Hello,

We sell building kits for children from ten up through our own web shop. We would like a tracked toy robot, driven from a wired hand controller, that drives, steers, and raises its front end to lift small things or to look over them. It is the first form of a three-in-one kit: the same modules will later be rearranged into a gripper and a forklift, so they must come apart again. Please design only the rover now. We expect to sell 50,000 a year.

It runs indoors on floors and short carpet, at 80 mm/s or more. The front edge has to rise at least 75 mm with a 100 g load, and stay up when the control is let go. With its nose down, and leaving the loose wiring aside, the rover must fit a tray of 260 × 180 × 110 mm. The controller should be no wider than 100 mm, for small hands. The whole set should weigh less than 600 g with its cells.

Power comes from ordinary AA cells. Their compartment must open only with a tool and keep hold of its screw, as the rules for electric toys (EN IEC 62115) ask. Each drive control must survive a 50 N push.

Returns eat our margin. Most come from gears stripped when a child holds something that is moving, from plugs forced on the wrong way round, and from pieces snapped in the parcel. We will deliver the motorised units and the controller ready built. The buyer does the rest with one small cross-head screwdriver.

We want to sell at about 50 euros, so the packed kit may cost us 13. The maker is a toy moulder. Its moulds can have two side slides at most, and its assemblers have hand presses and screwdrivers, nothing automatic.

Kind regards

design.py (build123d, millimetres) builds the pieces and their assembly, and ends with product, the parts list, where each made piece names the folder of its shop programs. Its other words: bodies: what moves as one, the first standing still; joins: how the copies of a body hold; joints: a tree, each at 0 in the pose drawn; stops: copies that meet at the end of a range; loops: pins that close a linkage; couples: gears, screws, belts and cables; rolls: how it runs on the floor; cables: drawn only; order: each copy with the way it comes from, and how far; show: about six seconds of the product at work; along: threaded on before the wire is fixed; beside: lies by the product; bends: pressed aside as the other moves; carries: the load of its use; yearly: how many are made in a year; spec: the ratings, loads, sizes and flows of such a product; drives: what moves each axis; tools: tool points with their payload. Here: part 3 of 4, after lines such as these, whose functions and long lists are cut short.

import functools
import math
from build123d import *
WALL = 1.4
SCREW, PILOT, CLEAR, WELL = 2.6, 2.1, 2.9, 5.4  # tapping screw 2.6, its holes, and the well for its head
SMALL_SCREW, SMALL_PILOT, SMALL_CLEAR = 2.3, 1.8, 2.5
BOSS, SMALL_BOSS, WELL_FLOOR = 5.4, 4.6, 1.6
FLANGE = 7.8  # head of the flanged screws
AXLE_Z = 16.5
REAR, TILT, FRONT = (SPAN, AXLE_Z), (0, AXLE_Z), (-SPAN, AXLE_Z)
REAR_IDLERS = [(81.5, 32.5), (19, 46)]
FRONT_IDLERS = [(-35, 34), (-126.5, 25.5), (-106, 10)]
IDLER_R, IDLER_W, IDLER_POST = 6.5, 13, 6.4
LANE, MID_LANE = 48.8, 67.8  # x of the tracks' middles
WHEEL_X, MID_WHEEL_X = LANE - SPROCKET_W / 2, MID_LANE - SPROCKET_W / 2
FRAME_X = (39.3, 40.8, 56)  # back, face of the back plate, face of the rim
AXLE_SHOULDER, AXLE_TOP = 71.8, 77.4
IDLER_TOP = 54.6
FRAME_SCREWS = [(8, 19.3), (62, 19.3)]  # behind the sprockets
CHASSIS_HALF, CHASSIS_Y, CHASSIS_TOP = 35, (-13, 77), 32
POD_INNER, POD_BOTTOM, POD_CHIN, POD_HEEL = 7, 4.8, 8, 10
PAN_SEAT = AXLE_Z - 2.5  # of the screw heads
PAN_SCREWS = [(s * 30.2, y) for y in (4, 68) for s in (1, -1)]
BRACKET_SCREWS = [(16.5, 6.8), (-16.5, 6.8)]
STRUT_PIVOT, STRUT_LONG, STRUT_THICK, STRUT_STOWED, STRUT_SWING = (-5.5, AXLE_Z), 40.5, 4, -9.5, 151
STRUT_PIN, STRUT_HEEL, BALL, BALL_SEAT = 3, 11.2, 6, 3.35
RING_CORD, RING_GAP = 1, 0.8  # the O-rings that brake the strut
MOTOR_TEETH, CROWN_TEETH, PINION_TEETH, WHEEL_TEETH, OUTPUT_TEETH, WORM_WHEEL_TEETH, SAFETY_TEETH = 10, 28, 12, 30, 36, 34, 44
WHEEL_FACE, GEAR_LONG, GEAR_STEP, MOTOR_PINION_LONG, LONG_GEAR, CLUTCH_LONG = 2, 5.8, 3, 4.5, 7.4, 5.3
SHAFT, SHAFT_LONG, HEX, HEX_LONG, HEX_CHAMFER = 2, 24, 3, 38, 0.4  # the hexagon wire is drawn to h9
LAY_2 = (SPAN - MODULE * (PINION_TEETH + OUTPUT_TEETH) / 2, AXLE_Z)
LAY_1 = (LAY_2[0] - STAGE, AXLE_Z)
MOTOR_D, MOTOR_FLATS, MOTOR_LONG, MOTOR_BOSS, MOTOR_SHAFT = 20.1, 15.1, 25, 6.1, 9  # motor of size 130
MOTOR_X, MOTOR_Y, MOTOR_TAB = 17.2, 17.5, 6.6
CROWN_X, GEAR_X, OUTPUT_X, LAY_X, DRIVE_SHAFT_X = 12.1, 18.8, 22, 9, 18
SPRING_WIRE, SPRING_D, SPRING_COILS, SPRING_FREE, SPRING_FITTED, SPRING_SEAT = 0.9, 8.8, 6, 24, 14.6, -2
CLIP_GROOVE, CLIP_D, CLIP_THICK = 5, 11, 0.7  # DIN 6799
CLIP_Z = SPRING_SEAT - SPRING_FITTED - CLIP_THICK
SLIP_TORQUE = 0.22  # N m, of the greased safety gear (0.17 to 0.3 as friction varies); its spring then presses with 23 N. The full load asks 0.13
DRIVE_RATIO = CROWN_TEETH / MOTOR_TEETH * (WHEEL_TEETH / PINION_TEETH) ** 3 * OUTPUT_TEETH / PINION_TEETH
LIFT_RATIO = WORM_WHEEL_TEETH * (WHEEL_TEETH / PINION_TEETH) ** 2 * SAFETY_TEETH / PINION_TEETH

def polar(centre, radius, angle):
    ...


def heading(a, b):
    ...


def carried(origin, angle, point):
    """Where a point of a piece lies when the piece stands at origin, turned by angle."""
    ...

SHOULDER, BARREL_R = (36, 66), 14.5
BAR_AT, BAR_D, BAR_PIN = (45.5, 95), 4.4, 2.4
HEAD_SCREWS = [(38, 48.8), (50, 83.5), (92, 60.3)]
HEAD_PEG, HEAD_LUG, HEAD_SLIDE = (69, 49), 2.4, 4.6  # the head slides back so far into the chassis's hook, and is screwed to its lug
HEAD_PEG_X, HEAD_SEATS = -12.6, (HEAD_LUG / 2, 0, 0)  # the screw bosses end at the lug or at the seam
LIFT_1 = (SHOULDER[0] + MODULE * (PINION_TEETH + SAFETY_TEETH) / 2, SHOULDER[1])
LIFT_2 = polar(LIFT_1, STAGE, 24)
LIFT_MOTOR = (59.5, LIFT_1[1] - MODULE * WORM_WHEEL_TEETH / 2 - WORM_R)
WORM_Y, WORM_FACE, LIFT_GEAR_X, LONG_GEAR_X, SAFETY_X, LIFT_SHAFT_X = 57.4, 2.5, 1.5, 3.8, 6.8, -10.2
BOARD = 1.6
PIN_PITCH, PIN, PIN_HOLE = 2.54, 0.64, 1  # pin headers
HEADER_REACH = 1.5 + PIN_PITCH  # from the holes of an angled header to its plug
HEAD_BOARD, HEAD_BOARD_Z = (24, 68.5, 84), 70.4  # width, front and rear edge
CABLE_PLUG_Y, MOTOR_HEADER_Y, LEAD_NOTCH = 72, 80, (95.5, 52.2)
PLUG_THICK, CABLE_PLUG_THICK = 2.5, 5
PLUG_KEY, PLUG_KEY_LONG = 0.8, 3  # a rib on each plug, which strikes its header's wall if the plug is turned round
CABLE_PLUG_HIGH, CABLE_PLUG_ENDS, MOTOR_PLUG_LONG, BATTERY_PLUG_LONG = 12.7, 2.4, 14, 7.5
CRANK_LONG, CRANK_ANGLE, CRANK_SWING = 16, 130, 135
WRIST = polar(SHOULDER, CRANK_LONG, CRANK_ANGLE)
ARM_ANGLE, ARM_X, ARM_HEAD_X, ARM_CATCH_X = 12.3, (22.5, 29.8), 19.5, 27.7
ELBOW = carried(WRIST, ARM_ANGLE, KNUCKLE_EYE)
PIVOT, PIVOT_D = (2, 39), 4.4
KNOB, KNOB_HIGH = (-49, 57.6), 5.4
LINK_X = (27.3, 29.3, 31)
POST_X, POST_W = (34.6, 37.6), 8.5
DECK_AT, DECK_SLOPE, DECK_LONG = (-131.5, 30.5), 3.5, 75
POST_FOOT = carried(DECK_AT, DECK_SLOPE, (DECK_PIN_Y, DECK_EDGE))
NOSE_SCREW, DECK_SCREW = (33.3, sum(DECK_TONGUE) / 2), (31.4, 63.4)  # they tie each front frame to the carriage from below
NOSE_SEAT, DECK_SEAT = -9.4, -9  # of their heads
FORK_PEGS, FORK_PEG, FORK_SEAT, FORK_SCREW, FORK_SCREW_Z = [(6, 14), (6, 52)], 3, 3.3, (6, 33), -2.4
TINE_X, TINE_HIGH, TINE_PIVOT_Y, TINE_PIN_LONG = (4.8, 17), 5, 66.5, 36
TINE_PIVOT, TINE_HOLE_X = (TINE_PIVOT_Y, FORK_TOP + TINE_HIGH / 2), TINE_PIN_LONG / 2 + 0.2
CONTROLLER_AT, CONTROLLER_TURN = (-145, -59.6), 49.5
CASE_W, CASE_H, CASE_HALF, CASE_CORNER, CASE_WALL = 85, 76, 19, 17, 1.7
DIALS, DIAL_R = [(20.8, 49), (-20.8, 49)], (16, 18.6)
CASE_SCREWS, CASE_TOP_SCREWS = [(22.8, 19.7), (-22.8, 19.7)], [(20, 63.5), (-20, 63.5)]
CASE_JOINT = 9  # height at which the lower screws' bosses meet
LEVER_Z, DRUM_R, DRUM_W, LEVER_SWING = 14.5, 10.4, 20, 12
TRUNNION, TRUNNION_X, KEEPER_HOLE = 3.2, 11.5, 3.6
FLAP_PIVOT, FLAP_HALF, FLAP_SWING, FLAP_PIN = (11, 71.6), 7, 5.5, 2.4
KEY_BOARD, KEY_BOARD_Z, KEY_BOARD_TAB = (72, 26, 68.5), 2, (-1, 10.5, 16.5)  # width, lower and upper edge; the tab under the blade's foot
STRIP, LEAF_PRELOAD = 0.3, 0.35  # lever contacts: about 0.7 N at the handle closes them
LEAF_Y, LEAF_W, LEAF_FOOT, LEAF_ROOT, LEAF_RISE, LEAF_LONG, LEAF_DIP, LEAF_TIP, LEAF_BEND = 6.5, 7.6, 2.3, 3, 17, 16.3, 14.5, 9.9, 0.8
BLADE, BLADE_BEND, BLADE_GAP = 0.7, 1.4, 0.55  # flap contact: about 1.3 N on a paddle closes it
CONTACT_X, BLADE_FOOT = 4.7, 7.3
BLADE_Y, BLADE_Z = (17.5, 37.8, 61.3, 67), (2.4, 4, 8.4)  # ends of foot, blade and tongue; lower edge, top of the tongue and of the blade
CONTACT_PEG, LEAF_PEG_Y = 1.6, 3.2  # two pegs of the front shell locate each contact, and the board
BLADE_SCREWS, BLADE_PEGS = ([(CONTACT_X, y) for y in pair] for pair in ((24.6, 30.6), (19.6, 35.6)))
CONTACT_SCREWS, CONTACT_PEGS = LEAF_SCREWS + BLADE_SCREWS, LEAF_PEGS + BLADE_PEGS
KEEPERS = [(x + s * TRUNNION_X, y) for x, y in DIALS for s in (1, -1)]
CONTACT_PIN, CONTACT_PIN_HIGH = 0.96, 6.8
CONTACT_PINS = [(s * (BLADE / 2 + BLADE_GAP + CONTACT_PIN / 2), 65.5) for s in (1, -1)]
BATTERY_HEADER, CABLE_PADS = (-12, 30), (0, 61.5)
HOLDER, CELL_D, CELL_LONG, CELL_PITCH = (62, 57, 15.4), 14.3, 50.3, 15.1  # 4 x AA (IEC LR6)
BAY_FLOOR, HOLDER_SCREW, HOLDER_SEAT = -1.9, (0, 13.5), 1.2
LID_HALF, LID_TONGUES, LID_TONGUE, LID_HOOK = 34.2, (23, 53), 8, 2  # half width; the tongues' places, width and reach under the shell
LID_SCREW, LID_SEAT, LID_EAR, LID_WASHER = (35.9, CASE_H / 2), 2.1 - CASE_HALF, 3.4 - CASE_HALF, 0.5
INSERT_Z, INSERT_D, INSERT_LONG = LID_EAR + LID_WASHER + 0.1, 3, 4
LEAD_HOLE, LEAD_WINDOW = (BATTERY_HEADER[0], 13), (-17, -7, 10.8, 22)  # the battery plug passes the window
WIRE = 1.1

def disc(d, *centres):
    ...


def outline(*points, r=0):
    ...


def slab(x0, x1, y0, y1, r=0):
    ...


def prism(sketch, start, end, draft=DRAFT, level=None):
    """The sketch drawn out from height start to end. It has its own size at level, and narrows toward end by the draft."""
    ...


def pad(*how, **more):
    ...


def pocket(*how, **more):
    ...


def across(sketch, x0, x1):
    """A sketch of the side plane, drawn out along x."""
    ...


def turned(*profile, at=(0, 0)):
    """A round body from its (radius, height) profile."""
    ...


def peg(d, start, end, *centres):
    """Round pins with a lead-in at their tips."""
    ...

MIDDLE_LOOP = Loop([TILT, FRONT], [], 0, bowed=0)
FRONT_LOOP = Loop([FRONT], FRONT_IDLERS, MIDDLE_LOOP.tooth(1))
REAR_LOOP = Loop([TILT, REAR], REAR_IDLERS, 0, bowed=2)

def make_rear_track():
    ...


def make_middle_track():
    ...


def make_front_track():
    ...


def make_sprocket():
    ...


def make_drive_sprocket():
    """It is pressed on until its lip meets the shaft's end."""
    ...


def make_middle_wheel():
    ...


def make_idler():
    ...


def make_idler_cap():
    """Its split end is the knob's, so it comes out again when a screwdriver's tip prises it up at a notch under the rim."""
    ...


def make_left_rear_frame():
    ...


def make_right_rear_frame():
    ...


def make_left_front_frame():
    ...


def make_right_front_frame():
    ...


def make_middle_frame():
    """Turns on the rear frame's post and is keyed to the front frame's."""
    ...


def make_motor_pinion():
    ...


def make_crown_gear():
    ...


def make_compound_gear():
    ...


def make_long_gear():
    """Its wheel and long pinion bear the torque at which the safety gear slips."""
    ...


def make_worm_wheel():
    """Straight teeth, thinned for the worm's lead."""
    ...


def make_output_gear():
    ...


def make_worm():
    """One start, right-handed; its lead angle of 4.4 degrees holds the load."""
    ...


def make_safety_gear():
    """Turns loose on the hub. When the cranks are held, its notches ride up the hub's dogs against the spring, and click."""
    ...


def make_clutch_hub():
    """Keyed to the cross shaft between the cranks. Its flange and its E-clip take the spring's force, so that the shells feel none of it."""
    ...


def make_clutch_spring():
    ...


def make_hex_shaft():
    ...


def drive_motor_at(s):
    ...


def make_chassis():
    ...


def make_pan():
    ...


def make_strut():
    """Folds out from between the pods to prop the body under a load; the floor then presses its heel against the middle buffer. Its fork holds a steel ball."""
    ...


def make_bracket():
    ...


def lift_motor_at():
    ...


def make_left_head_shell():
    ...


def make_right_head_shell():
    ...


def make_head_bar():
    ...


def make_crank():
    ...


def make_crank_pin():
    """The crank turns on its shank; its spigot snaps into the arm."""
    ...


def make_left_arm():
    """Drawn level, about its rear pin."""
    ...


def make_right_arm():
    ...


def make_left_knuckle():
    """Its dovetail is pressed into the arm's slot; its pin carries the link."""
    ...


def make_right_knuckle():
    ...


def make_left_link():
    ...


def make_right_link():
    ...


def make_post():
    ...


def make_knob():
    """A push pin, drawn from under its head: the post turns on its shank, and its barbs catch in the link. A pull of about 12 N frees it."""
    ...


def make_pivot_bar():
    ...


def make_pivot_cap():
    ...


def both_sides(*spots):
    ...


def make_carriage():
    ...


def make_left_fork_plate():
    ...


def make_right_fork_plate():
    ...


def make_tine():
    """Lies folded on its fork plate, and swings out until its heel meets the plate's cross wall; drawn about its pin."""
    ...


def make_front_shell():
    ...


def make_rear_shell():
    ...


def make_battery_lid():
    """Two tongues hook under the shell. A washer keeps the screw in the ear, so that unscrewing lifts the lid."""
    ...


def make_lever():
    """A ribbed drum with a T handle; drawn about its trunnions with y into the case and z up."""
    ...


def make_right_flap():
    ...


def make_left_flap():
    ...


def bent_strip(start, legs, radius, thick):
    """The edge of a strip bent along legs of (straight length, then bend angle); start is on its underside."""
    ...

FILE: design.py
def make_lever_contact():
    """Two leaves centre the lever. The one that it presses touches its pad, and its long tail takes the rest of the stroke."""
    section = bent_strip((-LEAF_FOOT, 0), [(LEAF_FOOT + LEAF_ROOT, LEAF_RISE), (LEAF_LONG, -LEAF_RISE - LEAF_DIP), (LEAF_TIP, 0)], LEAF_BEND, STRIP)
    wide = LEAF_Y + LEAF_W / 2
    with BuildPart() as contact:
        add(Plane.XZ.location * prism(section, -wide, wide, 0))
        pocket(slab(LEAF_FOOT, 40, LEAF_W / 2 - LEAF_Y, LEAF_Y - LEAF_W / 2, r=0.8), -1, 7, 0)
        pocket(disc(SMALL_CLEAR, (0, LEAF_Y), (0, -LEAF_Y)) + disc(CONTACT_PEG + 0.05, (0, LEAF_PEG_Y), (0, -LEAF_PEG_Y)), -1, 1, 0)
    return contact.part


def make_flap_contact():
    """An upright blade, which returns both flaps. Its tongue stands between two pins; twisted, it is still too narrow to touch both, so the pack can't be shorted."""
    y0, heel, shoulder, tip = BLADE_Y
    foot, (low, tongue, high) = BLADE_FOOT, BLADE_Z
    section = bent_strip((-foot, 0), [(foot - BLADE_BEND - BLADE / 2, 90), (high - BLADE_BEND - BLADE, 0)], BLADE_BEND, BLADE)
    with BuildPart() as contact:
        add(Plane((0, 0, 0), x_dir=(-1, 0, 0), z_dir=(0, 1, 0)).location * prism(section, y0, tip, 0))
        add(across(slab(heel, tip + 1, -1, low) + slab(shoulder, tip + 1, tongue, high + 1), -1, foot + 1), mode=Mode.SUBTRACT)
        pocket(disc(SMALL_CLEAR, *BLADE_SCREWS) + disc(CONTACT_PEG + 0.05, *BLADE_PEGS), -1, 1, 0)
    return contact.part


def key_board_edge():
    half, low, high = KEY_BOARD[0] / 2, *KEY_BOARD[1:]
    x0, x1, tab = KEY_BOARD_TAB
    return [(-half, low), (x0, low), (x0, tab), (x1, tab), (x1, low), (half, low), (half, high - 4), (half - 4, high), (-half + 4, high), (-half, high - 4)]


def row(centre, count, pitch=PIN_PITCH):
    return [(centre[0] + (k - (count - 1) / 2) * pitch, centre[1]) for k in range(count)]


def make_controller_board():
    with BuildPart() as board:
        with BuildSketch():
            add(outline(*key_board_edge()))
            for d, centres in ((SMALL_CLEAR, CONTACT_SCREWS), (CONTACT_PEG + 0.1, CONTACT_PEGS), (CLEAR, CASE_TOP_SCREWS), (KEEPER_HOLE, KEEPERS),
                    (PIN_HOLE, CONTACT_PINS + row(BATTERY_HEADER, 3) + row(CABLE_PADS, 4))):
                add(disc(d, *centres), mode=Mode.SUBTRACT)
        extrude(amount=BOARD)
    return board.part


def make_head_board():
    wide, front, rear = HEAD_BOARD
    with BuildPart() as board:
        with BuildSketch():
            add(slab(-wide / 2, wide / 2, front, rear))
            add(disc(PIN_HOLE, *row((0, CABLE_PLUG_Y), 4), *row((0, MOTOR_HEADER_Y), 6)), mode=Mode.SUBTRACT)
        extrude(amount=BOARD)
    return board.part


# ================================================================ bought parts
def make_motor():
    def can(d, top, end):
        flats = (MOTOR_FLATS + d - MOTOR_D) / 2
        return prism(disc(d) & slab(-d, d, -flats, flats), top, end, 0)

    with BuildPart() as motor:
        add(can(MOTOR_D, 0, 5 - MOTOR_LONG))
        fillet(motor.faces().sort_by(Axis.Z)[-1].edges(), 0.9)
        add(can(MOTOR_D - 1, 5 - MOTOR_LONG, -MOTOR_LONG))  # end cap
        pad(disc(MOTOR_BOSS), -MOTOR_LONG - 1.5, 1.6, 0)
        pocket(disc(SHAFT + 0.04), 1.6, -2.6, 0)
        for s in (1, -1):  # terminals
            pad(slab(s * MOTOR_TAB - 0.2, s * MOTOR_TAB + 0.2, -1, 1), -MOTOR_LONG, -MOTOR_LONG - 3, 0)
    return motor.part


def make_motor_shaft():
    with BuildPart() as shaft:
        peg(SHAFT, -2.5, MOTOR_SHAFT)
    return shaft.part


def dowel(long):
    return turned((0, 0), (0.8, 0), (1, 0.2), (1, long - 0.2), (0.8, long), (0, long))


def tapping_screw(d, long, flange=0):
    r, high = 0.95 * d, 0.83 * d
    head = [(flange / 2, 0), (flange / 2, 0.5), (r, 0.7)] if flange else [(r, 0)]
    with BuildPart() as screw:
        add(turned((0, -long), (0.1 * d, -long), (d / 2, 0.8 * d - long), (d / 2, 0), *head, (r, 0.55 * high), (0.65 * r, high), (0, high)))
        pocket(slab(-0.5 * d, 0.5 * d, -0.3, 0.3) + slab(-0.3, 0.3, -0.5 * d, 0.5 * d), high, 0.35 * high, 0)
    return screw.part


def make_lid_screw():
    with BuildPart() as screw:
        add(turned((0, -5), (0.76, -5), (1, -4.76), (1, 0), (2, 0), (2, 0.7), (1.2, 1.6), (0, 1.6)))
        pocket(slab(-1, 1, -0.25, 0.25) + slab(-0.25, 0.25, -1, 1), 1.6, 0.5, 0)
    return screw.part


def make_insert():
    with BuildPart() as insert:
        pad(disc(INSERT_D) - disc(2), 0, -INSERT_LONG, 0)
    return insert.part


def make_retaining_washer():
    with BuildPart() as washer:
        pad(disc(4.5) - disc(1.96), 0, LID_WASHER, 0)
    return washer.part


def make_ball():
    with BuildPart() as ball:
        Sphere(BALL / 2)
    return ball.part


def make_o_ring():
    with BuildPart() as ring:
        Torus((STRUT_PIN + RING_CORD) / 2, RING_CORD / 2)
    return ring.part


def make_e_clip():
    with BuildPart() as clip:
        pad(disc(CLIP_D) - disc(CLIP_GROOVE) - slab(0, CLIP_D, -2.05, 2.05), 0, CLIP_THICK, 0)
    return clip.part


def make_cable_tie():
    """Drawn tight round the flat cable, with its tail cut off."""
    cable = slab(-2 * WIRE, 2 * WIRE, -WIRE / 2, WIRE / 2, r=0.5)
    with BuildPart() as tie:
        pad(slab(-2 * WIRE - 1, 2 * WIRE + 1, -WIRE / 2 - 1, WIRE / 2 + 1, r=1.4) - cable, -1.25, 1.25, 0)
        pad(slab(-2.2, 2.2, -WIRE / 2 - 4, -WIRE / 2 - 0.5), -2.2, 2.2, 0)
    return tie.part


def pins(count, side=PIN):
    return Sketch([slab(x - side / 2, x + side / 2, -side / 2, side / 2).face() for x, _ in row((0, 0), count)])


def header_body(count, thick):
    """The strip under the plug, from the height 0 down, and the polarising wall behind a plug of that thickness."""
    half, wall = count * PIN_PITCH / 2, thick / 2 + 0.1
    with BuildPart() as body:
        pad(slab(-half, half, -PIN_PITCH / 2, wall), 0, -PIN_PITCH, 0)
        pad(slab(-half, half, wall, wall + PLUG_KEY), -PIN_PITCH, PLUG_KEY_LONG, 0)
    return body.part


def pin_header(count):
    with BuildPart() as header:
        add(Pos(0, 0, PIN_PITCH) * header_body(count, CABLE_PLUG_THICK))
        pad(pins(count), -3, PIN_PITCH + 6, 0)
    return header.part


def angled_header(count):
    """The pins leave along +y."""
    middle, along = PIN_PITCH / 2, Plane((0, 0, PIN_PITCH / 2), x_dir=(-1, 0, 0), z_dir=(0, 1, 0)).location
    with BuildPart() as header:
        pad(pins(count), -3, middle + PIN / 2, 0)
        add(along * prism(pins(count), 0, HEADER_REACH + 6, 0))
        add(along * Pos(0, 0, HEADER_REACH) * header_body(count, PLUG_THICK))
    return header.part


def plug(count, thick, high, ends=-0.03):
    with BuildPart() as housing:
        pad(slab(-count * PIN_PITCH / 2 - ends, count * PIN_PITCH / 2 + ends, -thick / 2, thick / 2), 0, high, 0)
        pad(slab(-PLUG_KEY, PLUG_KEY, -thick / 2 - PLUG_KEY, -thick / 2), 0.2, PLUG_KEY_LONG, 0)
        pocket(pins(count, PIN - 0.02), 0, 6.3, 0)
        pocket(disc(WIRE + 0.2, *row((0, 0), count)), high, high - 1, 0)
    return housing.part


def make_contact_pin():
    with BuildPart() as pin:
        peg(CONTACT_PIN, 0, CONTACT_PIN_HIGH)
        peg(CONTACT_PIN, 0, -BOARD - 1)
        pad(disc(1.4), 0, 0.6, 0)
    return pin.part


CELLS = [(x, 1 if k % 2 else -1) for k, (x, _) in enumerate(row((0, 0), 4, CELL_PITCH))]
CELL_Z = 1 + CELL_D / 2


def make_battery_holder():
    wide, long, high = HOLDER
    with BuildPart() as tray:
        pad(slab(-wide / 2, wide / 2, -long / 2, long / 2, r=1), 0, high, 0)
        pocket(slab(1 - wide / 2, wide / 2 - 1, 1.2 - long / 2, long / 2 - 1.2), high, CELL_Z, 0)
        add(Plane.XZ.location * prism(disc(CELL_D + 0.04, *[(x, CELL_Z) for x, _ in CELLS]), 1.2 - long / 2, long / 2 - 1.2, 0), mode=Mode.SUBTRACT)
        screw = (0, HOLDER_SCREW[1] - CASE_H / 2)
        pocket(disc(4.8, screw), high, HOLDER_SEAT, 0)
        pocket(disc(SMALL_CLEAR, screw), HOLDER_SEAT, 0, 0)
        for x, s in CELLS:  # a stud for each cell's plus and a conical spring, drawn as pressed, for its minus
            along = Plane((x, s * (long / 2 - 1.2), CELL_Z), z_dir=(0, -s, 0)).location
            add(along * prism(disc(5), 0, 0.8, 0))
            add(along * turned((1.9, 0.8 + CELL_LONG), (2.6, 0.8 + CELL_LONG), (4.2, long - 2.4), (3.5, long - 2.4)))
    return tray.part


def make_cell():
    r = CELL_D / 2
    return turned((0, 0), (r - 0.4, 0), (r, 0.5), (r, 48.6), (r - 0.4, 49.1), (2.55, 49.1), (2.55, CELL_LONG), (0, CELL_LONG))


# ================================================================ places
def side(s, centre=(0, 0), x=0, turn=0):
    """On the left (s = 1) or right (s = -1) side: a piece's z points outward and its x along the angle turn of the side plane."""
    return Plane((s * x, *centre), x_dir=(0, *polar((0, 0), 1, turn)), z_dir=(s, 0, 0)).location


def meshed(turn, teeth, centre, other, other_teeth):
    """The angle of a gear that meshes with one standing at the angle turn."""
    line = heading(centre, other)
    return line + 180 + 180 / other_teeth - (turn - line) * teeth / other_teeth


def train_back(turn, teeth, centres):
    """The angles of the compound gears that drive a gear standing at the angle turn."""
    turns = [turn]
    for k, (a, b) in enumerate(zip(centres, centres[1:])):
        turns.append(meshed(turns[-1], WHEEL_TEETH if k else teeth, a, b, PINION_TEETH))
    return turns


SIDES = (1, -1)
DRIVE_GEARS = (LAY_2, LAY_1, LAY_2)
DRIVE_TURNS = train_back(REAR_LOOP.tooth(1), OUTPUT_TEETH, (REAR, *DRIVE_GEARS, LAY_1))  # output gear, third, second and first gear, crown gear
LIFT_TURNS = train_back(CRANK_ANGLE, SAFETY_TEETH, (SHOULDER, LIFT_1, LIFT_2, LIFT_1))
MOTOR_TURN = (DRIVE_TURNS[4] - 180 - 180 / CROWN_TEETH) * CROWN_TEETH / MOTOR_TEETH
WORM_TURN = (LIFT_TURNS[3] - 270) * WORM_WHEEL_TEETH
CLUTCH = side(1, SHOULDER, SAFETY_X, CRANK_ANGLE)
DECK = Pos(0, *DECK_AT) * Rot(DECK_SLOPE, 0, 0)
STRUT = Pos(0, *STRUT_PIVOT) * Rot(STRUT_STOWED, 0, 0)
CASE = Plane((*CONTROLLER_AT, 0), x_dir=(*polar((0, 0), 1, CONTROLLER_TURN), 0), z_dir=(*polar((0, 0), 1, CONTROLLER_TURN - 90), 0)).location
KEYS = CASE * Pos(0, 0, KEY_BOARD_Z + BOARD)
BAY = CASE * Pos(0, CASE_H / 2, BAY_FLOOR) * Rot(0, 180, 0)
BATTERY_PLUG = KEYS * Pos(BATTERY_HEADER[0], BATTERY_HEADER[1] - HEADER_REACH, PIN_PITCH / 2) * Rot(90, 0, 0)
OVER = Rot(180, 0, 0)
ALL_IDLERS = REAR_IDLERS + FRONT_IDLERS
IDLER_TURNS = [loop.tooth(k) for loop in (REAR_LOOP, FRONT_LOOP) for k, (_, r) in enumerate(loop.wheels) if r == IDLER_R]
CABLE_HEADER = Pos(0, CABLE_PLUG_Y, HEAD_BOARD_Z + BOARD) * Rot(0, 0, 180)
MOTOR_PLUGS = [Plane((x, MOTOR_HEADER_Y + HEADER_REACH, HEAD_BOARD_Z - PIN_PITCH / 2), x_dir=(1, 0, 0), z_dir=(0, 1, 0)).location for x, _ in row((0, 0), 3, 2 * PIN_PITCH)]

if __name__ == "__main__":
    motor, motor_shaft, pinion, crown, gear, output = make_motor(), make_motor_shaft(), make_motor_pinion(), make_crown_gear(), make_compound_gear(), make_output_gear()
    hex_shaft, round_shaft, o_ring = make_hex_shaft(), dowel(SHAFT_LONG), make_o_ring()
    drive_sprocket, sprocket, middle_wheel, idler, idler_cap = make_drive_sprocket(), make_sprocket(), make_middle_wheel(), make_idler(), make_idler_cap()
    rear_track, middle_track, front_track, middle_frame = make_rear_track(), make_middle_track(), make_front_track(), make_middle_frame()
    crank, crank_pin, post, knob, pivot_cap, tine = make_crank(), make_crank_pin(), make_post(), make_knob(), make_pivot_cap(), make_tine()
    lever, lever_contact, contact_pin, cell, motor_plug = make_lever(), make_lever_contact(), make_contact_pin(), make_cell(), plug(2, PLUG_THICK, MOTOR_PLUG_LONG)
    long_screw, short_screw, small_screw, flanged_screw = tapping_screw(SCREW, 10), tapping_screw(SCREW, 7), tapping_screw(SMALL_SCREW, 7), tapping_screw(SCREW, 6, FLANGE)
    nose_screw = tapping_screw(SMALL_SCREW, 6)
    assembly = Compound(children=[
        Pos() * make_chassis(),  # Chassis-1
        Pos() * make_pan(),  # Pan-1
        Pos() * make_bracket(),  # Bracket-1
        STRUT * make_strut(),  # Strut-1
        STRUT * Pos(0, STRUT_LONG, 0) * make_ball(),  # Ball-1
        *[side(s, STRUT_PIVOT, POD_INNER - RING_GAP / 2) * o_ring for s in SIDES],  # Friction ring
        *[drive_motor_at(s) * motor for s in SIDES],  # Motor
        lift_motor_at() * motor,  # Motor-3
        *[drive_motor_at(s) * motor_shaft for s in SIDES],  # Motor shaft
        lift_motor_at() * motor_shaft,  # Motor shaft-3
        *[drive_motor_at(s) * Pos(0, 0, MOTOR_SHAFT - MOTOR_PINION_LONG) * Rot(0, 0, 90 - s * MOTOR_TURN) * pinion for s in SIDES],  # Motor pinion
        *[side(s, LAY_1, CROWN_X, DRIVE_TURNS[4]) * crown for s in SIDES],  # Crown gear
        *[side(s, c, GEAR_X + k * GEAR_STEP, DRIVE_TURNS[3 - k]) * gear for s in SIDES for k, c in enumerate(DRIVE_GEARS)],  # Compound gear
        side(1, LIFT_2, LIFT_GEAR_X, LIFT_TURNS[2]) * gear,  # Compound gear-7
        side(1, LIFT_1, LONG_GEAR_X, LIFT_TURNS[1]) * make_long_gear(),  # Long gear-1
        *[side(s, REAR, OUTPUT_X, DRIVE_TURNS[0]) * output for s in SIDES],  # Output gear
        *[side(s, REAR, DRIVE_SHAFT_X, DRIVE_TURNS[0]) * hex_shaft for s in SIDES],  # Hex shaft
        side(1, SHOULDER, -HEX_LONG / 2, CRANK_ANGLE) * hex_shaft,  # Hex shaft-3
        *[side(s, c, LAY_X) * round_shaft for s in SIDES for c in (LAY_1, LAY_2)],  # Round shaft
        *[side(1, c, LIFT_SHAFT_X) * round_shaft for c in (LIFT_1, LIFT_2)],  # Round shaft
        side(1) * make_left_head_shell(),  # Left head shell-1
        side(1) * make_right_head_shell(),  # Right head shell-1

        side(1, BAR_AT) * make_head_bar(),  # Head bar-1
        lift_motor_at() * Pos(0, 0, LIFT_MOTOR[0] - WORM_Y) * Rot(0, 0, 90 + WORM_TURN) * make_worm(),  # Worm-1
        side(1, LIFT_1, -WORM_FACE / 2, LIFT_TURNS[3]) * make_worm_wheel(),  # Worm wheel-1
        CLUTCH * make_safety_gear(),  # Safety gear-1
        CLUTCH * make_clutch_hub(),  # Clutch hub-1
        CLUTCH * Pos(0, 0, SPRING_SEAT - SPRING_FITTED) * make_clutch_spring(),  # Clutch spring-1
        CLUTCH * Pos(0, 0, CLIP_Z) * make_e_clip(),  # E-clip-1
        Pos(0, 0, HEAD_BOARD_Z) * make_head_board(),  # Head board-1
        CABLE_HEADER * pin_header(4),  # Cable header-1
        CABLE_HEADER * Pos(0, 0, PIN_PITCH) * plug(4, CABLE_PLUG_THICK, CABLE_PLUG_HIGH, CABLE_PLUG_ENDS),  # Cable plug-1
        Pos(0, MOTOR_HEADER_Y, HEAD_BOARD_Z) * Rot(0, 180, 0) * angled_header(6),  # Motor header-1
        *[at * motor_plug for at in MOTOR_PLUGS],  # Motor plug
        side(1) * make_left_rear_frame(),  # Left rear frame-1
        side(1) * make_right_rear_frame(),  # Right rear frame-1
        side(1) * make_left_front_frame(),  # Left front frame-1
        side(1) * make_right_front_frame(),  # Right front frame-1
        *[side(s, TILT) * middle_frame for s in SIDES],  # Middle frame
        *[side(s, REAR, WHEEL_X, DRIVE_TURNS[0]) * drive_sprocket for s in SIDES],  # Drive sprocket
        *[side(s, c, WHEEL_X, MIDDLE_LOOP.tooth(k)) * sprocket for s in SIDES for k, c in enumerate((TILT, FRONT))],  # Sprocket
        *[side(s, c, MID_WHEEL_X, MIDDLE_LOOP.tooth(k)) * middle_wheel for s in SIDES for k, c in enumerate((TILT, FRONT))],  # Middle wheel
        *[side(s, c, WHEEL_X, turn) * idler for s in SIDES for c, turn in zip(ALL_IDLERS, IDLER_TURNS)],  # Idler
        *[side(s, c, IDLER_TOP) * idler_cap for s in SIDES for c in ALL_IDLERS],  # Idler cap
        *[side(1, x=s * LANE) * rear_track for s in SIDES],  # Rear track
        *[side(1, x=s * MID_LANE) * middle_track for s in SIDES],  # Middle track
        *[side(1, x=s * LANE) * front_track for s in SIDES],  # Front track
        *[side(s, SHOULDER, 0, CRANK_ANGLE) * crank for s in SIDES],  # Crank
        *[side(s, WRIST) * crank_pin for s in SIDES],  # Crank pin
        side(1, WRIST, 0, ARM_ANGLE) * make_left_arm(),  # Left arm-1
        side(1, WRIST, 0, ARM_ANGLE) * make_right_arm(),  # Right arm-1
        side(1, WRIST, 0, ARM_ANGLE) * make_left_knuckle(),  # Left knuckle-1
        side(1, WRIST, 0, ARM_ANGLE) * make_right_knuckle(),  # Right knuckle-1
        side(1) * make_left_link(),  # Left link-1
        side(1) * make_right_link(),  # Right link-1
        side(1, PIVOT) * make_pivot_bar(),  # Pivot bar-1
        *[side(s, PIVOT, LINK_X[2] + 0.2) * pivot_cap for s in SIDES],  # Pivot cap
        *[side(s, POST_FOOT, POST_X[0], heading(POST_FOOT, KNOB)) * post for s in SIDES],  # Post
        *[side(s, KNOB, POST_X[1] + 0.1) * knob for s in SIDES],  # Knob
        DECK * make_carriage(),  # Carriage-1
        DECK * make_left_fork_plate(),  # Left fork plate-1
        DECK * make_right_fork_plate(),  # Right fork plate-1
        *[DECK * Pos(s * sum(TINE_X) / 2, *TINE_PIVOT) * tine for s in SIDES],  # Tine
        DECK * side(1, TINE_PIVOT, -TINE_PIN_LONG / 2) * dowel(TINE_PIN_LONG),  # Tine pin-1
        CASE * make_front_shell(),  # Front shell-1
        CASE * make_rear_shell(),  # Rear shell-1
        CASE * make_battery_lid(),  # Battery lid-1
        *[CASE * Pos(*c, LEVER_Z) * Rot(-90, 0, 0) * lever for c in DIALS],  # Lever
        CASE * make_right_flap(),  # Right flap-1
        CASE * make_left_flap(),  # Left flap-1
        CASE * Pos(0, 0, KEY_BOARD_Z) * make_controller_board(),  # Controller board-1
        *[KEYS * Pos(s * CONTACT_X, DIALS[0][1]) * Rot(0, 0, 90 - 90 * s) * lever_contact for s in SIDES],  # Lever contact
        KEYS * make_flap_contact(),  # Flap contact-1
        *[KEYS * Pos(c) * contact_pin for c in CONTACT_PINS],  # Contact pin
        KEYS * Pos(BATTERY_HEADER) * Rot(0, 0, 180) * angled_header(3),  # Battery header-1
        BATTERY_PLUG * plug(3, PLUG_THICK, BATTERY_PLUG_LONG),  # Battery plug-1
        CASE * Pos(0, CASE_H - CASE_WALL - 2.3, 0) * Rot(-90, 0, 0) * make_cable_tie(),  # Cable tie-1
        BAY * make_battery_holder(),  # Battery holder-1
        *[BAY * Plane((x, s * (HOLDER[1] / 2 - 2 - CELL_LONG), CELL_Z), z_dir=(0, s, 0)).location * cell for x, s in CELLS],  # Cell
        *[side(1, c, seat + WELL_FLOOR) * long_screw for c, seat in zip(HEAD_SCREWS, HEAD_SEATS)],  # Long screw
        *[Pos(*c, PAN_SEAT) * OVER * long_screw for c in PAN_SCREWS],  # Long screw
        *[CASE * Pos(*c, CASE_JOINT + WELL_FLOOR) * long_screw for c in CASE_SCREWS],  # Long screw
        *[CASE * Pos(*c, KEY_BOARD_Z - WALL) * OVER * long_screw for c in CASE_TOP_SCREWS],  # Long screw
        *[side(s, c, FRAME_X[1]) * short_screw for s in SIDES for c in FRAME_SCREWS],  # Short screw
        *[Pos(*c, CHASSIS_TOP - WALL) * OVER * small_screw for c in BRACKET_SCREWS],  # Small screw
        *[CASE * Pos(*c, KEY_BOARD_Z) * OVER * small_screw for c in CONTACT_SCREWS],  # Small screw
        CASE * Pos(*HOLDER_SCREW, BAY_FLOOR - HOLDER_SEAT) * OVER * small_screw,  # Small screw-9
        *[DECK * Pos(*c, FORK_SCREW_Z) * OVER * small_screw for c in both_sides(FORK_SCREW)],  # Small screw
        *[DECK * Pos(*c, DECK_SEAT) * OVER * small_screw for c in both_sides(DECK_SCREW)],  # Small screw
        *[DECK * Pos(*c, NOSE_SEAT) * OVER * nose_screw for c in both_sides(NOSE_SCREW)],  # Nose screw
        CASE * Pos(*LID_SCREW, LID_SEAT) * OVER * make_lid_screw(),  # Lid screw-1
        CASE * Pos(*LID_SCREW, INSERT_Z - LID_WASHER) * make_retaining_washer(),  # Retaining washer-1
        CASE * Pos(*LID_SCREW, INSERT_Z) * OVER * make_insert(),  # Insert-1
        *[side(s, c, x) * flanged_screw for s in SIDES for c, x in ((TILT, AXLE_TOP + 0.2), (FRONT, AXLE_TOP))],  # Flanged screw
        *[side(s, ELBOW, LINK_X[2] + 1.2) * flanged_screw for s in SIDES],  # Elbow screw
    ])


# ================================================================ product
YELLOW, BLACK, GREY = "#f5b81c plastic", "#262626 plastic", "#5f5c57 plastic"
MADE = {
    ("ABS", YELLOW): ["Pan", "Bracket", "Left head shell", "Right head shell", "Left rear frame", "Right rear frame", "Left front frame", "Right front frame",
            "Middle frame", "Crank", "Left arm", "Right arm", "Pivot bar", "Left fork plate", "Right fork plate", "Front shell", "Rear shell",
            "Battery lid", "Lever", "Left flap", "Right flap"],
    ("ABS", BLACK): ["Chassis", "Strut", "Head bar", "Left knuckle", "Right knuckle", "Left link", "Right link", "Post", "Carriage", "Tine"],
    ("acetal (POM)", BLACK): ["Drive sprocket", "Sprocket", "Middle wheel", "Idler", "Crank pin"],
    ("acetal (POM)", YELLOW): ["Idler cap", "Knob", "Pivot cap"],
    ("acetal (POM)", "white plastic"): ["Motor pinion", "Crown gear", "Worm", "Clutch hub"],
    ("acetal (POM)", "#8a5a34 plastic"): ["Worm wheel"],
    ("acetal (POM)", "#f0d030 plastic"): ["Compound gear", "Long gear"],
    ("acetal (POM)", "#f07820 plastic"): ["Safety gear"],
    ("acetal (POM)", "grey plastic"): ["Output gear"],
    ("TPE", GREY): ["Rear track", "Middle track", "Front track"],
    ("steel C45", "zinc steel"): ["Hex shaft"],
    ("spring steel", "steel"): ["Clutch spring"],
    ("phosphor bronze", "tin"): ["Lever contact", "Flap contact"],
    ("FR4", "green"): ["Controller board", "Head board"],
}
PIECES = {name: {"folder": name.lower().replace(" ", "_"), "material": material, "finish": finish} for (material, finish), names in MADE.items() for name in names}
for name in ("Lever contact", "Flap contact"):
    PIECES[name]["flexible"] = True
MOTOR = "small brushed DC motor 130, 3 V, 12000 rpm"
FLANGED_SCREW = {"bought": "flanged tapping screw 2.6 x 6, cross recess", "material": "steel", "grams": 0.6,
        "threads": [{"male": True, "d": SCREW, "pitch": -1.17, "from": [0, 0, 0], "to": [0, 0, -6]}]}
PIECES |= {
    "Motor": {"bought": MOTOR, "material": "steel", "finish": "zinc steel", "grams": 16.6},
    "Motor shaft": {"bought": MOTOR, "material": "steel", "finish": "steel", "grams": 0.27},
    "Round shaft": {"bought": f"ISO2338 {SHAFT}x{SHAFT_LONG}"},
    "Tine pin": {"bought": f"ISO2338 {SHAFT}x{TINE_PIN_LONG}"},
    "Ball": {"bought": f"BALL {BALL}"},
    "Friction ring": {"bought": f"ORING {STRUT_PIN}x{RING_CORD}"},
    "E-clip": {"bought": f"DIN6799 {CLIP_GROOVE}"},
    "Cable tie": {"bought": "nylon tie, 2.5 wide, 80 N, drawn flat round the cable", "material": "PA6", "finish": "white plastic", "grams": 0.1},
    "Long screw": {"bought": "TAPPING 2.6x10"},
    "Short screw": {"bought": "TAPPING 2.6x7"},
    "Small screw": {"bought": "TAPPING 2.3x7"},
    "Nose screw": {"bought": "TAPPING 2.3x6"},
    "Lid screw": {"bought": "ISO7045 M2x5"},
    "Insert": {"bought": f"INSERT M2x{INSERT_LONG}"},
    "Retaining washer": {"bought": "retaining washer for M2, nylon, 4.5 x 0.5", "material": "PA6", "finish": "white plastic", "grams": 0.01},
    "Flanged screw": FLANGED_SCREW | {"finish": "zinc steel"},
    "Elbow screw": FLANGED_SCREW | {"finish": "blackened steel"},
    "Cell": {"bought": "CELL AA", "grams": 23},
    "Battery holder": {"bought": "battery holder 4 x AA with springs, screw hole, centre tap and three leads, 2 x 3 V", "material": "PP", "finish": "black plastic", "grams": 14},
    "Contact pin": {"bought": "solder pin 1 x 9.4 with collar, tinned brass, 3 A", "material": "brass", "finish": "tin", "grams": 0.06},
    "Cable header": {"bought": "polarised pin header 1x4, 2.54 mm pitch, straight, 3 A", "material": "brass", "finish": "black plastic", "grams": 0.24},
    "Battery header": {"bought": "polarised pin header 1x3, 2.54 mm pitch, angled, 3 A", "material": "brass", "finish": "black plastic", "grams": 0.18},
    "Motor header": {"bought": "polarised pin header 1x6, 2.54 mm pitch, angled, 3 A", "material": "brass", "finish": "black plastic", "grams": 0.4},
    "Cable plug": {"bought": "keyed crimp plug 1x4, 2.54 mm pitch, 3 A", "material": "PA6", "finish": "white plastic", "grams": 0.6},
    "Battery plug": {"bought": "keyed crimp plug 1x3, 2.54 mm pitch, 3 A", "material": "PA6", "finish": "white plastic", "grams": 0.3},
    "Motor plug": {"bought": "keyed crimp plug 1x2, 2.54 mm pitch, 3 A", "material": "PA6", "finish": "black plastic", "grams": 0.25},
}


def copies(name, *numbers):
    return [f"{name}-{n}" for n in numbers]


def hinge(name, on, centre, x=0, axis=(1, 0, 0), **more):
    return {"name": name, "type": "hinge", "on": on, "moves": name, "at": [x, *centre], "axis": list(axis), **more}


def ratings(ratio, efficiency):
    """With 3 V at its terminals the motor gives 0.7 N mm at 9600 rpm, and 3.5 N mm when stalled."""
    return {"rated": round(0.0007 * ratio * efficiency, 3), "peak": round(0.0035 * ratio * efficiency, 2), "speed": round(9600 * 6 / ratio)}


def in_case(x, y, z):
    return list((CASE * Pos(x, y, z)).position)


def case_way(x, y, z):
    return list(Vector(in_case(x, y, z)) - Vector(in_case(0, 0, 0)))


def put(names, way=None, travel=20):
    return {"put": [names] if isinstance(names, str) else names, **({"from": list(way), "travel": travel} if way else {})}


def group(name, *steps):
    return {"group": name, "steps": list(steps)}


LIFTING, UP, DOWN = (-1, 0, 0), (0, 0, 1), (0, 0, -1)
WHEEL_STEP = WHEEL_TEETH / PINION_TEETH
# The kit can be rebuilt as a gripper or a forklift; only the rover's modules and joints are given
bodies = {
    "chassis": ["Chassis-1"],
    "shoulder": ["Hex shaft-3", "Clutch hub-1", "Safety gear-1", "Clutch spring-1", "E-clip-1", *copies("Crank", 1, 2)],  # under overload the gear slips on its hub
    "lift second gear": ["Long gear-1"],
    "lift first gear": ["Compound gear-7"],
    "worm wheel": ["Worm wheel-1"],
    "lift rotor": ["Motor shaft-3", "Worm-1"],
    "tilt": ["Carriage-1", "Left front frame-1", "Right front frame-1", "Left fork plate-1", "Right fork plate-1", "Tine pin-1", *copies("Small screw", 10, 11, 12, 13),
            *copies("Nose screw", 1, 2), *copies("Middle frame", 1, 2), *copies("Middle track", 1, 2), *copies("Front track", 1, 2), *copies("Idler cap", 3, 4, 5, 8, 9, 10), *copies("Flanged screw", 2, 4)],
    "strut": ["Strut-1", "Ball-1", *copies("Friction ring", 1, 2)],  # the ball rolls in its fork
}
joints = [
    hinge("shoulder", "chassis", SHOULDER, axis=LIFTING, range=[0, CRANK_SWING]),
    hinge("lift second gear", "chassis", LIFT_1, LONG_GEAR_X + 3, LIFTING),
    hinge("lift first gear", "chassis", LIFT_2, LIFT_GEAR_X + 3, LIFTING),
    hinge("worm wheel", "chassis", LIFT_1, 0, LIFTING),
    hinge("lift rotor", "chassis", LIFT_MOTOR, axis=(0, -1, 0)),
    hinge("tilt", "chassis", TILT, axis=LIFTING),
    hinge("strut", "chassis", STRUT_PIVOT, axis=LIFTING, range=[0, STRUT_SWING], holds_by=["Friction ring-1", "Pan-1"], lifted=True),
]
couples = [
    {"follows": "lift second gear", "drive": "shoulder", "ratio": -SAFETY_TEETH / PINION_TEETH, "between": ["Long gear-1", "Safety gear-1"]},
    {"follows": "lift first gear", "drive": "lift second gear", "ratio": -WHEEL_STEP, "between": ["Compound gear-7", "Long gear-1"]},
    {"follows": "worm wheel", "drive": "lift first gear", "ratio": -WHEEL_STEP, "between": ["Worm wheel-1", "Compound gear-7"]},
    {"follows": "lift rotor", "drive": "worm wheel", "ratio": -WORM_WHEEL_TEETH, "between": ["Worm-1", "Worm wheel-1"]},
]
joins = [["Worm-1", "Motor shaft-3", "press"], ["Ball-1", "Strut-1", "snap"], ["E-clip-1", "Clutch hub-1", "snap"], ["Cable header-1", "Head board-1", "solder"], ["Motor header-1", "Head board-1", "solder"],
        ["Cable plug-1", "Cable header-1", "press"], ["Battery header-1", "Controller board-1", "solder"], ["Battery plug-1", "Battery header-1", "press"],
        ["Insert-1", "Rear shell-1", "press"], ["Retaining washer-1", "Lid screw-1", "press"]]
joins += [[plug_copy, "Motor header-1", "press"] for plug_copy in copies("Motor plug", 1, 2, 3)] + [[pin, "Controller board-1", "solder"] for pin in copies("Contact pin", 1, 2)]
stops = [{"joint": "strut", "at": at, "between": ["Strut-1", copy]} for at, copy in ((0, "Pan-1"), (STRUT_SWING, "Chassis-1"))]
loops, bends, drives, gear_trains, rear_modules, front_modules, middle_modules, cranks, links = [], [], [], [], [], [], [], [], []
for n, s, hand in ((1, 1, "left"), (2, -1, "right")):
    out, inward, Hand = (s, 0, 0), (-s, 0, 0), hand.capitalize()
    gears, shafts = copies("Compound gear", *range(3 * n - 2, 3 * n + 1)), copies("Round shaft", 2 * n - 1, 2 * n)
    sprockets, wheels, screws = copies("Sprocket", 2 * n - 1, 2 * n), copies("Middle wheel", 2 * n - 1, 2 * n), copies("Flanged screw", 2 * n - 1, 2 * n)
    idlers, caps = (copies(name, *range(5 * n - 4, 5 * n + 1)) for name in ("Idler", "Idler cap"))
    rear_frame, front_frame, arm_copy, knuckle_copy, link_copy, fork = (f"{Hand} {name}-1" for name in ("rear frame", "front frame", "arm", "knuckle", "link", "fork plate"))
    drive, tilt_axle, front_axle = f"{hand} drive", f"{hand} tilt axle", f"{hand} front axle"
    stages = [f"{hand} {name} gear" for name in ("first", "second", "third")]
    bodies |= {
        drive: [f"Drive sprocket-{n}", f"Hex shaft-{n}", f"Output gear-{n}"],
        f"{hand} rotor": [f"Motor shaft-{n}", f"Motor pinion-{n}"],
        f"{hand} crown gear": [f"Crown gear-{n}"],
        **{name: [copy] for name, copy in zip(stages, gears)},
        tilt_axle: [sprockets[0], wheels[0]],
        front_axle: [sprockets[1], wheels[1]],
        **{f"{hand} idler {k + 1}": [copy] for k, copy in enumerate(idlers)},
        f"{hand} arm": [arm_copy, knuckle_copy, f"Crank pin-{n}", f"Elbow screw-{n}"],
        f"{hand} link": [link_copy, f"Knob-{n}"],
        f"{hand} post": [f"Post-{n}"],
        f"{hand} tine": [f"Tine-{n}"],
        f"{hand} flap": [f"{Hand} flap-1"],
        f"{hand} lever": [f"Lever-{3 - n}"],
    }
    joints += [
        hinge(drive, "chassis", REAR, s * CHASSIS_HALF),
        hinge(f"{hand} rotor", "chassis", (MOTOR_Y, AXLE_Z), s * MOTOR_X, (0, 1, 0)),
        hinge(f"{hand} crown gear", "chassis", LAY_1, s * (CROWN_X + 4)),
        *[hinge(name, "chassis", c, s * (GEAR_X + k * GEAR_STEP + 3)) for k, (name, c) in enumerate(zip(stages, DRIVE_GEARS))],
        hinge(tilt_axle, "chassis", TILT, s * LANE),
        hinge(front_axle, "tilt", FRONT, s * LANE),
        *[hinge(f"{hand} idler {k + 1}", "chassis" if c in REAR_IDLERS else "tilt", c, s * LANE) for k, c in enumerate(ALL_IDLERS)],
        hinge(f"{hand} arm", "shoulder", WRIST, s * ARM_HEAD_X, LIFTING),
        hinge(f"{hand} link", "chassis", PIVOT, s * LINK_X[0], LIFTING),
        hinge(f"{hand} post", f"{hand} link", KNOB, s * sum(POST_X) / 2, LIFTING),
        hinge(f"{hand} tine", "tilt", carried(DECK_AT, DECK_SLOPE, TINE_PIVOT), s * sum(TINE_X) / 2, LIFTING, range=[0, 90], holds_by="hand"),  # its weight keeps it folded
        {"name": f"{hand} lever", "type": "hinge", "on": "chassis", "moves": f"{hand} lever", "at": in_case(*DIALS[2 - n], LEVER_Z), "axis": case_way(-1, 0, 0),
                "range": [-LEVER_SWING, LEVER_SWING], "holds_by": "hand"},  # let go, its two leaves centre it
        {"name": f"{hand} flap", "type": "hinge", "on": "chassis", "moves": f"{hand} flap", "at": in_case(-s * FLAP_PIVOT[0], FLAP_PIVOT[1], 0),
                "axis": case_way(0, 0, s), "range": [-FLAP_SWING, FLAP_SWING], "holds_by": "hand"},  # let go, the blade returns it
    ]
    couples += [
        {"follows": stages[2], "drive": drive, "ratio": -OUTPUT_TEETH / PINION_TEETH, "between": [gears[2], f"Output gear-{n}"]},
        {"follows": stages[1], "drive": stages[2], "ratio": -WHEEL_STEP, "between": [gears[1], gears[2]]},
        {"follows": stages[0], "drive": stages[1], "ratio": -WHEEL_STEP, "between": [gears[0], gears[1]]},
        {"follows": f"{hand} crown gear", "drive": stages[0], "ratio": -WHEEL_STEP, "between": [f"Crown gear-{n}", gears[0]]},
        {"follows": f"{hand} rotor", "drive": f"{hand} crown gear", "ratio": -s * CROWN_TEETH / MOTOR_TEETH, "between": [f"Motor pinion-{n}", f"Crown gear-{n}"]},
        {"follows": tilt_axle, "drive": drive, "between": [sprockets[0], f"Drive sprocket-{n}"], "belt": f"Rear track-{n}"},
        {"follows": front_axle, "drive": tilt_axle, "between": [wheels[1], wheels[0]], "belt": f"Middle track-{n}"},
        *[{"follows": f"{hand} idler {k + 1}", "drive": drive, "between": [idlers[k], f"Drive sprocket-{n}"], "belt": f"Rear track-{n}"} for k in (0, 1)],
        *[{"follows": f"{hand} idler {k + 1}", "drive": front_axle, "between": [idlers[k], sprockets[1]], "belt": f"Front track-{n}"} for k in (2, 3, 4)],
    ]
    loops += [{"between": [f"{hand} arm", f"{hand} link"], "at": [s * LINK_X[1], *ELBOW], "axis": [1, 0, 0]},
            {"between": [f"{hand} post", "tilt"], "at": [s * sum(POST_X) / 2, *POST_FOOT], "axis": [1, 0, 0]}]
    joins += [[a, b, "press"] for a, b in [(f"Motor pinion-{n}", f"Motor shaft-{n}"), (f"Output gear-{n}", f"Hex shaft-{n}"), (f"Drive sprocket-{n}", f"Hex shaft-{n}"),
            (f"Crank-{n}", "Hex shaft-3"), (knuckle_copy, arm_copy), (f"Pivot cap-{n}", "Pivot bar-1")]]
    joins += [[f"Crank pin-{n}", arm_copy, "snap"], [f"Knob-{n}", link_copy, "snap"]]
    joins += [[cap, rear_frame if k < 2 else front_frame, "snap"] for k, cap in enumerate(caps)]
    stops += [{"joint": "shoulder", "at": at, "between": [f"Crank-{n}", f"{Hand} head shell-1"]} for at in (0, CRANK_SWING)]
    stops += [{"joint": f"{hand} tine", "at": at, "between": [f"Tine-{n}", fork]} for at in (0, 90)]
    stops += [{"joint": f"{hand} lever", "at": at, "between": [f"Lever-{3 - n}", "Front shell-1"]} for at in (-LEVER_SWING, LEVER_SWING)]
    stops += [{"joint": f"{hand} flap", "at": at, "between": [f"{Hand} flap-1", "Front shell-1"]} for at in (-FLAP_SWING, FLAP_SWING)]
    bends += [[f"Lever contact-{n}", f"Lever-{n}"], ["Flap contact-1", f"{Hand} flap-1"]]
    drives += [{"joint": drive, "by": [f"Motor-{n}", f"Motor shaft-{n}"], **ratings(DRIVE_RATIO, 0.59)}]
    gear_trains += [
        group(f"{hand} motor", put([f"Motor-{n}", f"Motor shaft-{n}"]), put(f"Motor pinion-{n}", (0, 1, 0), 8)),
        group(f"{hand} output", put(f"Hex shaft-{n}"), put(f"Output gear-{n}", inward, 20)),
        group(f"{hand} first shaft", put(shafts[0]), put(f"Crown gear-{n}", inward, 25), put(gears[1], out, 20)),
        group(f"{hand} second shaft", put(shafts[1]), put(gears[0], inward, 25), put(gears[2], out, 20)),
        *[put(f"@{hand} {name}", DOWN, 30) for name in ("output", "second shaft", "first shaft", "motor")],  # each drops into its seats; the free gears roll into mesh
    ]
    rear_modules += [
        group(f"{hand} rear frame", put(rear_frame), put(idlers[:2], out), put(caps[:2], out, 12)),
        put(f"@{hand} rear frame", out, 25),
        put(copies("Short screw", 2 * n - 1, 2 * n), out, 20),
        put(f"Drive sprocket-{n}", out, 25),
        put(sprockets[0], out, 45),
        {"put": [f"Rear track-{n}"], "in_place": "wound"},
    ]
    front_modules += [
        group(f"{hand} fork", put(fork), put(f"Tine-{n}", UP, 12)),
        group(f"{hand} front module", put(front_frame), put(idlers[2:], out), put(caps[2:], out, 12), put(sprockets[1], out, 45), {"put": [f"Front track-{n}"], "in_place": "wound"}),
    ]
    middle_modules += [put(wheels, out, 25), {"put": [f"Middle track-{n}"], "in_place": "wound"}, put(f"Middle frame-{n}", out, 25), put(screws, out, 12)]
    cranks += [
        group(f"{hand} crank", put(arm_copy), put(knuckle_copy, inward, 20), put(f"Crank-{n}", inward, 12), put(f"Crank pin-{n}", inward, 20)),
        put(f"@{hand} crank", out, 16),
    ]
    links += [put(link_copy, out, 25), put(f"Elbow screw-{n}", out, 12), put(f"Pivot cap-{n}", out, 5)]
drives += [{"joint": "shoulder", "by": ["Motor-3", "Motor shaft-3"], **ratings(LIFT_RATIO, 0.3), "peak": SLIP_TORQUE}]

BACK, FORE, LEFT, RIGHT = case_way(0, 0, -1), case_way(0, 0, 1), (1, 0, 0), (-1, 0, 0)
OVER_DECK, UNDER_DECK = ((0, *polar((0, 0), s, DECK_SLOPE + 90)) for s in (1, -1))
order = [
    put("Chassis-1"),
    put("Bracket-1", UP),
    put(copies("Small screw", 1, 2), DOWN, 25),
    put("Pivot bar-1", LEFT, 70),
    *gear_trains,
    group("strut", put("Strut-1"), put("Ball-1", (0, *polar((0, 0), 1, STRUT_STOWED)), 10), put("Friction ring-1", LEFT, 5), put("Friction ring-2", RIGHT, 5)),
    group("pan", put("Pan-1"), put("@strut", UP, 50) | {"turn": {"at": [0, *STRUT_PIVOT], "axis": LIFTING, "angle": 90 + STRUT_STOWED}}),
    put("@pan", DOWN),
    put(copies("Long screw", 4, 5, 6, 7), DOWN, 25),
    group(
        "head",
        put("Right head shell-1"),
        group("lift motor", put(["Motor-3", "Motor shaft-3"]), put("Worm-1", (0, -1, 0), 12), put("Worm wheel-1", UP, 5)),
        put("@lift motor", LEFT, 30),
        put(copies("Round shaft", 5, 6), LEFT, 30),
        *[put(copy, LEFT, 25) for copy in ("Compound gear-7", "Long gear-1")],
        group("safety clutch", put("Clutch hub-1"), put("Safety gear-1", RIGHT, 30), put("Clutch spring-1", RIGHT, 25), put("E-clip-1", (0, *polar((0, 0), -1, CRANK_ANGLE)), 10),
                put("Hex shaft-3", RIGHT, 45)),
        {"put": ["@safety clutch"], "path": [[2.2, 0, 0], [0, -1, 0], [40, 0, 0]]},  # held a little forward, its clip passes the worm wheel
        group("head board", put("Head board-1"), put("Cable header-1", UP, 8), put("Motor header-1", DOWN, 8)),
        put("@head board", LEFT, 30),
        put("Head bar-1", LEFT, 20),
        put("Left head shell-1", LEFT, 25),
        put(copies("Long screw", 2, 3), LEFT, 30),
        *cranks,
    ),
    {"put": ["@head"], "path": [[0, -HEAD_SLIDE, 0], [0, 0, 30]]},
    put("Long screw-1", LEFT, 30),
    *links,
    *rear_modules,
    group(
        "nose",
        *front_modules,
        group("forks", put("@left fork"), put("Tine pin-1", RIGHT, 22), put("@right fork", RIGHT, 22)),
        put("Carriage-1"),
        put("@forks", OVER_DECK, 12),
        put(copies("Small screw", 10, 11), UNDER_DECK, 12),
        *[put(name, way, 20) for n, hand, way in ((1, "left", LEFT), (2, "right", RIGHT)) for name in (f"Post-{n}", f"@{hand} front module")],
        put([*copies("Small screw", 12, 13), *copies("Nose screw", 1, 2)], UNDER_DECK, 12),
    ),
    put("@nose", (0, -1, 0), 40),
    put("Knob-1", LEFT),
    put("Knob-2", RIGHT),
    *middle_modules,
    *[put(copy, (0, 1, 0), 16) for copy in copies("Motor plug", 1, 2, 3)],
    put("Cable plug-1", UP, 15),
    group(
        "controller",
        put("Front shell-1"),
        put(copies("Lever", 1, 2), BACK, 45),
        put(copies("Lever contact", 1, 2), BACK, 12),
        put("Flap contact-1", BACK, 15),
        put("Right flap-1", BACK, 20),
        put("Left flap-1", BACK, 20),
        group("controller board", put("Controller board-1"), put(copies("Contact pin", 1, 2), FORE, 8), put("Battery header-1", FORE, 8)),
        put("@controller board", BACK),
        put(copies("Small screw", *range(3, 9)), BACK, 15),
        {"put": ["Cable tie-1"], "in_place": "tied"},
        group("rear shell", put("Rear shell-1"), put("Insert-1", BACK, 10)),
        put("@rear shell", BACK, 25),
        put(copies("Long screw", 8, 9), FORE, 25),
        put(copies("Long screw", 10, 11), BACK, 35),
        {"put": ["Battery plug-1"], "path": [[0, 0, -6.5], case_way(0, 0, -30)]},  # through the window in the bay's floor, with the holder hanging on its leads
        put("Battery holder-1", BACK, 25),
        put("Small screw-9", BACK, 25),
        put(copies("Cell", 1, 2, 3, 4), BACK),
        put("Retaining washer-1", BACK, 8),  # it lies in its well, and stays on the screw once this has been driven through it
        put("Battery lid-1", case_way(1, 0, -0.6)) | {"turn": {"at": in_case(-LID_HALF, CASE_H / 2, -CASE_HALF), "axis": UP, "angle": 30}},
        put("Lid screw-1", BACK, 10),
    ),
    put("@controller", UP, 30),
]
# x, y, z and heading of the flat cable: out of the controller, over the floor, up to the head
CABLE_ROUTE = [
    (-147, -57.5, 83, 135), (-148, -51, 85.5, 115), (-149, -38, 81.5, 100), (-151, -18, 73, 90), (-151, -4, 45, 80), (-149, 2, 12, 60), (-141, 9, 0.6, 30), (-125, 14, 0.6, 20),
    (-100, 28, 0.6, 50), (-82, 62, 0.6, 60), (-45, 120, 0.6, 50), (10, 165, 0.6, 20), (35, 167, 0.6, -25), (47, 153, 0.6, -80), (43, 139, 5, -110), (36.5, 131, 17, -110),
    (34, 130, 37, -110), (33.5, 127, 74, -110), (30.6, 122, 86, -118), (17, 100, 98, -118), (9, 83, 101.3, -112), (4, 74.5, 96, -100),
]


def lead(colour, points, first, last):
    """A wire through the points, which leaves the first along first and reaches the last along last."""
    ways = [first, *((b[0] - a[0], b[1] - a[1], b[2] - a[2] if p[2] > WIRE else 0) for a, p, b in zip(points, points[1:], points[2:])), last]
    return {"d": WIRE, "finish": f"{colour} plastic", "through": [["chassis", list(p), list(Vector(way).normalized())] for p, way in zip(points, ways)]}


def flat_cable(k, colour):
    """One of the four cores, counted from the left as the cable runs."""
    pad_x, plug_x, aside = row(CABLE_PADS, 4)[k][0], row((0, 0), 4)[3 - k][0], (1.5 - k) * WIRE
    inside = [in_case(pad_x, CABLE_PADS[1], KEY_BOARD_Z - WIRE / 2), in_case(-aside, CABLE_PADS[1] + 5, 0.2), in_case(-aside, CASE_H - 2, 0), in_case(-aside, CASE_H + 1, 0)]
    outside = [(*polar((x, y), aside, way + 90), z) for x, y, z, way in CABLE_ROUTE]
    return lead(colour, [*inside, *outside, (plug_x, CABLE_PLUG_Y, HEAD_BOARD_Z + BOARD + PIN_PITCH + CABLE_PLUG_HIGH - 0.9)], UP, DOWN)


def plug_end(pin):
    """The last two points of a motor's wire, in its plug on the head board."""
    x, y, z = row((0, 0), 6)[pin][0], MOTOR_HEADER_Y + HEADER_REACH + MOTOR_PLUG_LONG, HEAD_BOARD_Z - PIN_PITCH / 2
    return [(x, y + 5, z), (x, y - 0.9, z)]


def drive_lead(pin, colour, s, tab):
    y, z, x = MOTOR_Y - MOTOR_LONG - 2.4, AXLE_Z + tab * MOTOR_TAB, (pin - 1.5) * (WIRE + 0.2)
    inside = [(s * (MOTOR_X - 1), y, z), (s * 11.4, y - 0.2, AXLE_Z + 2.4 + 4.2 * tab), (s * 6.4, y + 0.2, AXLE_Z + 5.8 + 1.6 * tab), (x, y + 7, AXLE_Z + 8 + tab / 2),
            (x, 30, AXLE_Z + 4), (x, CHASSIS_Y[1] - 8, AXLE_Z + 0.8), (x, CHASSIS_Y[1] + 2, AXLE_Z + 0.8)]
    return lead(colour, [*inside, (x - 2, 94, 21), (x - 4, 112, 34), (x - 5, 123, 54), (x - 4, 117, 66.5), *plug_end(pin)], (-s, 0, 0), (0, -1, 0))


def lift_lead(pin, colour, s):
    y, z = LIFT_MOTOR[0] + MOTOR_LONG + 3, LIFT_MOTOR[1]
    return lead(colour, [(s * MOTOR_TAB, y, z), (s * 0.8, *LEAD_NOTCH), (1.5 + s, 103, 52), (8 + s, 117 + s, 51.5), (11.5 + 1.3 * s, 124.5 + 1.5 * s, 57),
            (10 + 1.3 * s, 119 + s, 64.5), *plug_end(pin)], (0, 1, 0), (0, -1, 0))


def battery_lead(k, colour):
    """It lies in a loop, so that the holder lifts out of its bay and the plug can be drawn."""
    x = row(BATTERY_HEADER, 3)[k][0]
    y, z = BATTERY_HEADER[1] - HEADER_REACH - BATTERY_PLUG_LONG, KEY_BOARD_Z + BOARD + PIN_PITCH / 2
    loop = [(LEAD_HOLE[1], BAY_FLOOR), (11, 2), (6.5, 6.5), (6, 11.5), (9.5, 14.5), (13, 12), (13.6, 7.5), (y - 1, z), (y + 0.9, z)]
    return lead(colour, [in_case(x, *p) for p in loop], FORE, UP)


# Rails: +3 V and -3 V against the centre tap of the four AA cells, each behind a resettable fuse of 2 A; up to 0.6 A a motor at work, 2.1 A stalled (1.4 A after cells and cable).
# Each motor has a resettable fuse of its own behind its switch, which holds 0.6 A and trips at 1.2 A: it cuts a stalled motor off, but tired cells may not trip it.
# Each motor hangs between the centre tap and its switch, which takes it to either rail and opens when let go: that is the stop.
# Left and right drive: the lever contacts, two black cores of the flat cable, head board, motor plugs 2 and 1, yellow and black leads.
# Shoulder: the flap contact, the third black core, head board, motor plug 3, red and black leads. The yellow core is the centre tap.
# There are no brakes, encoders or sensors.
cables = [
    *[flat_cable(k, colour) for k, colour in enumerate(("#f5b81c", "black", "black", "black"))],
    *[drive_lead(pin, colour, s, tab) for pin, (colour, s, tab) in enumerate((("#f5b81c", -1, -1), ("black", -1, 1), ("#f5b81c", 1, 1), ("black", 1, -1)))],
    lift_lead(4, "black", -1),
    lift_lead(5, "#c0283c", 1),
    *[battery_lead(k, colour) for k, colour in enumerate(("black", "white", "#c0283c"))],  # minus, centre tap, plus
]
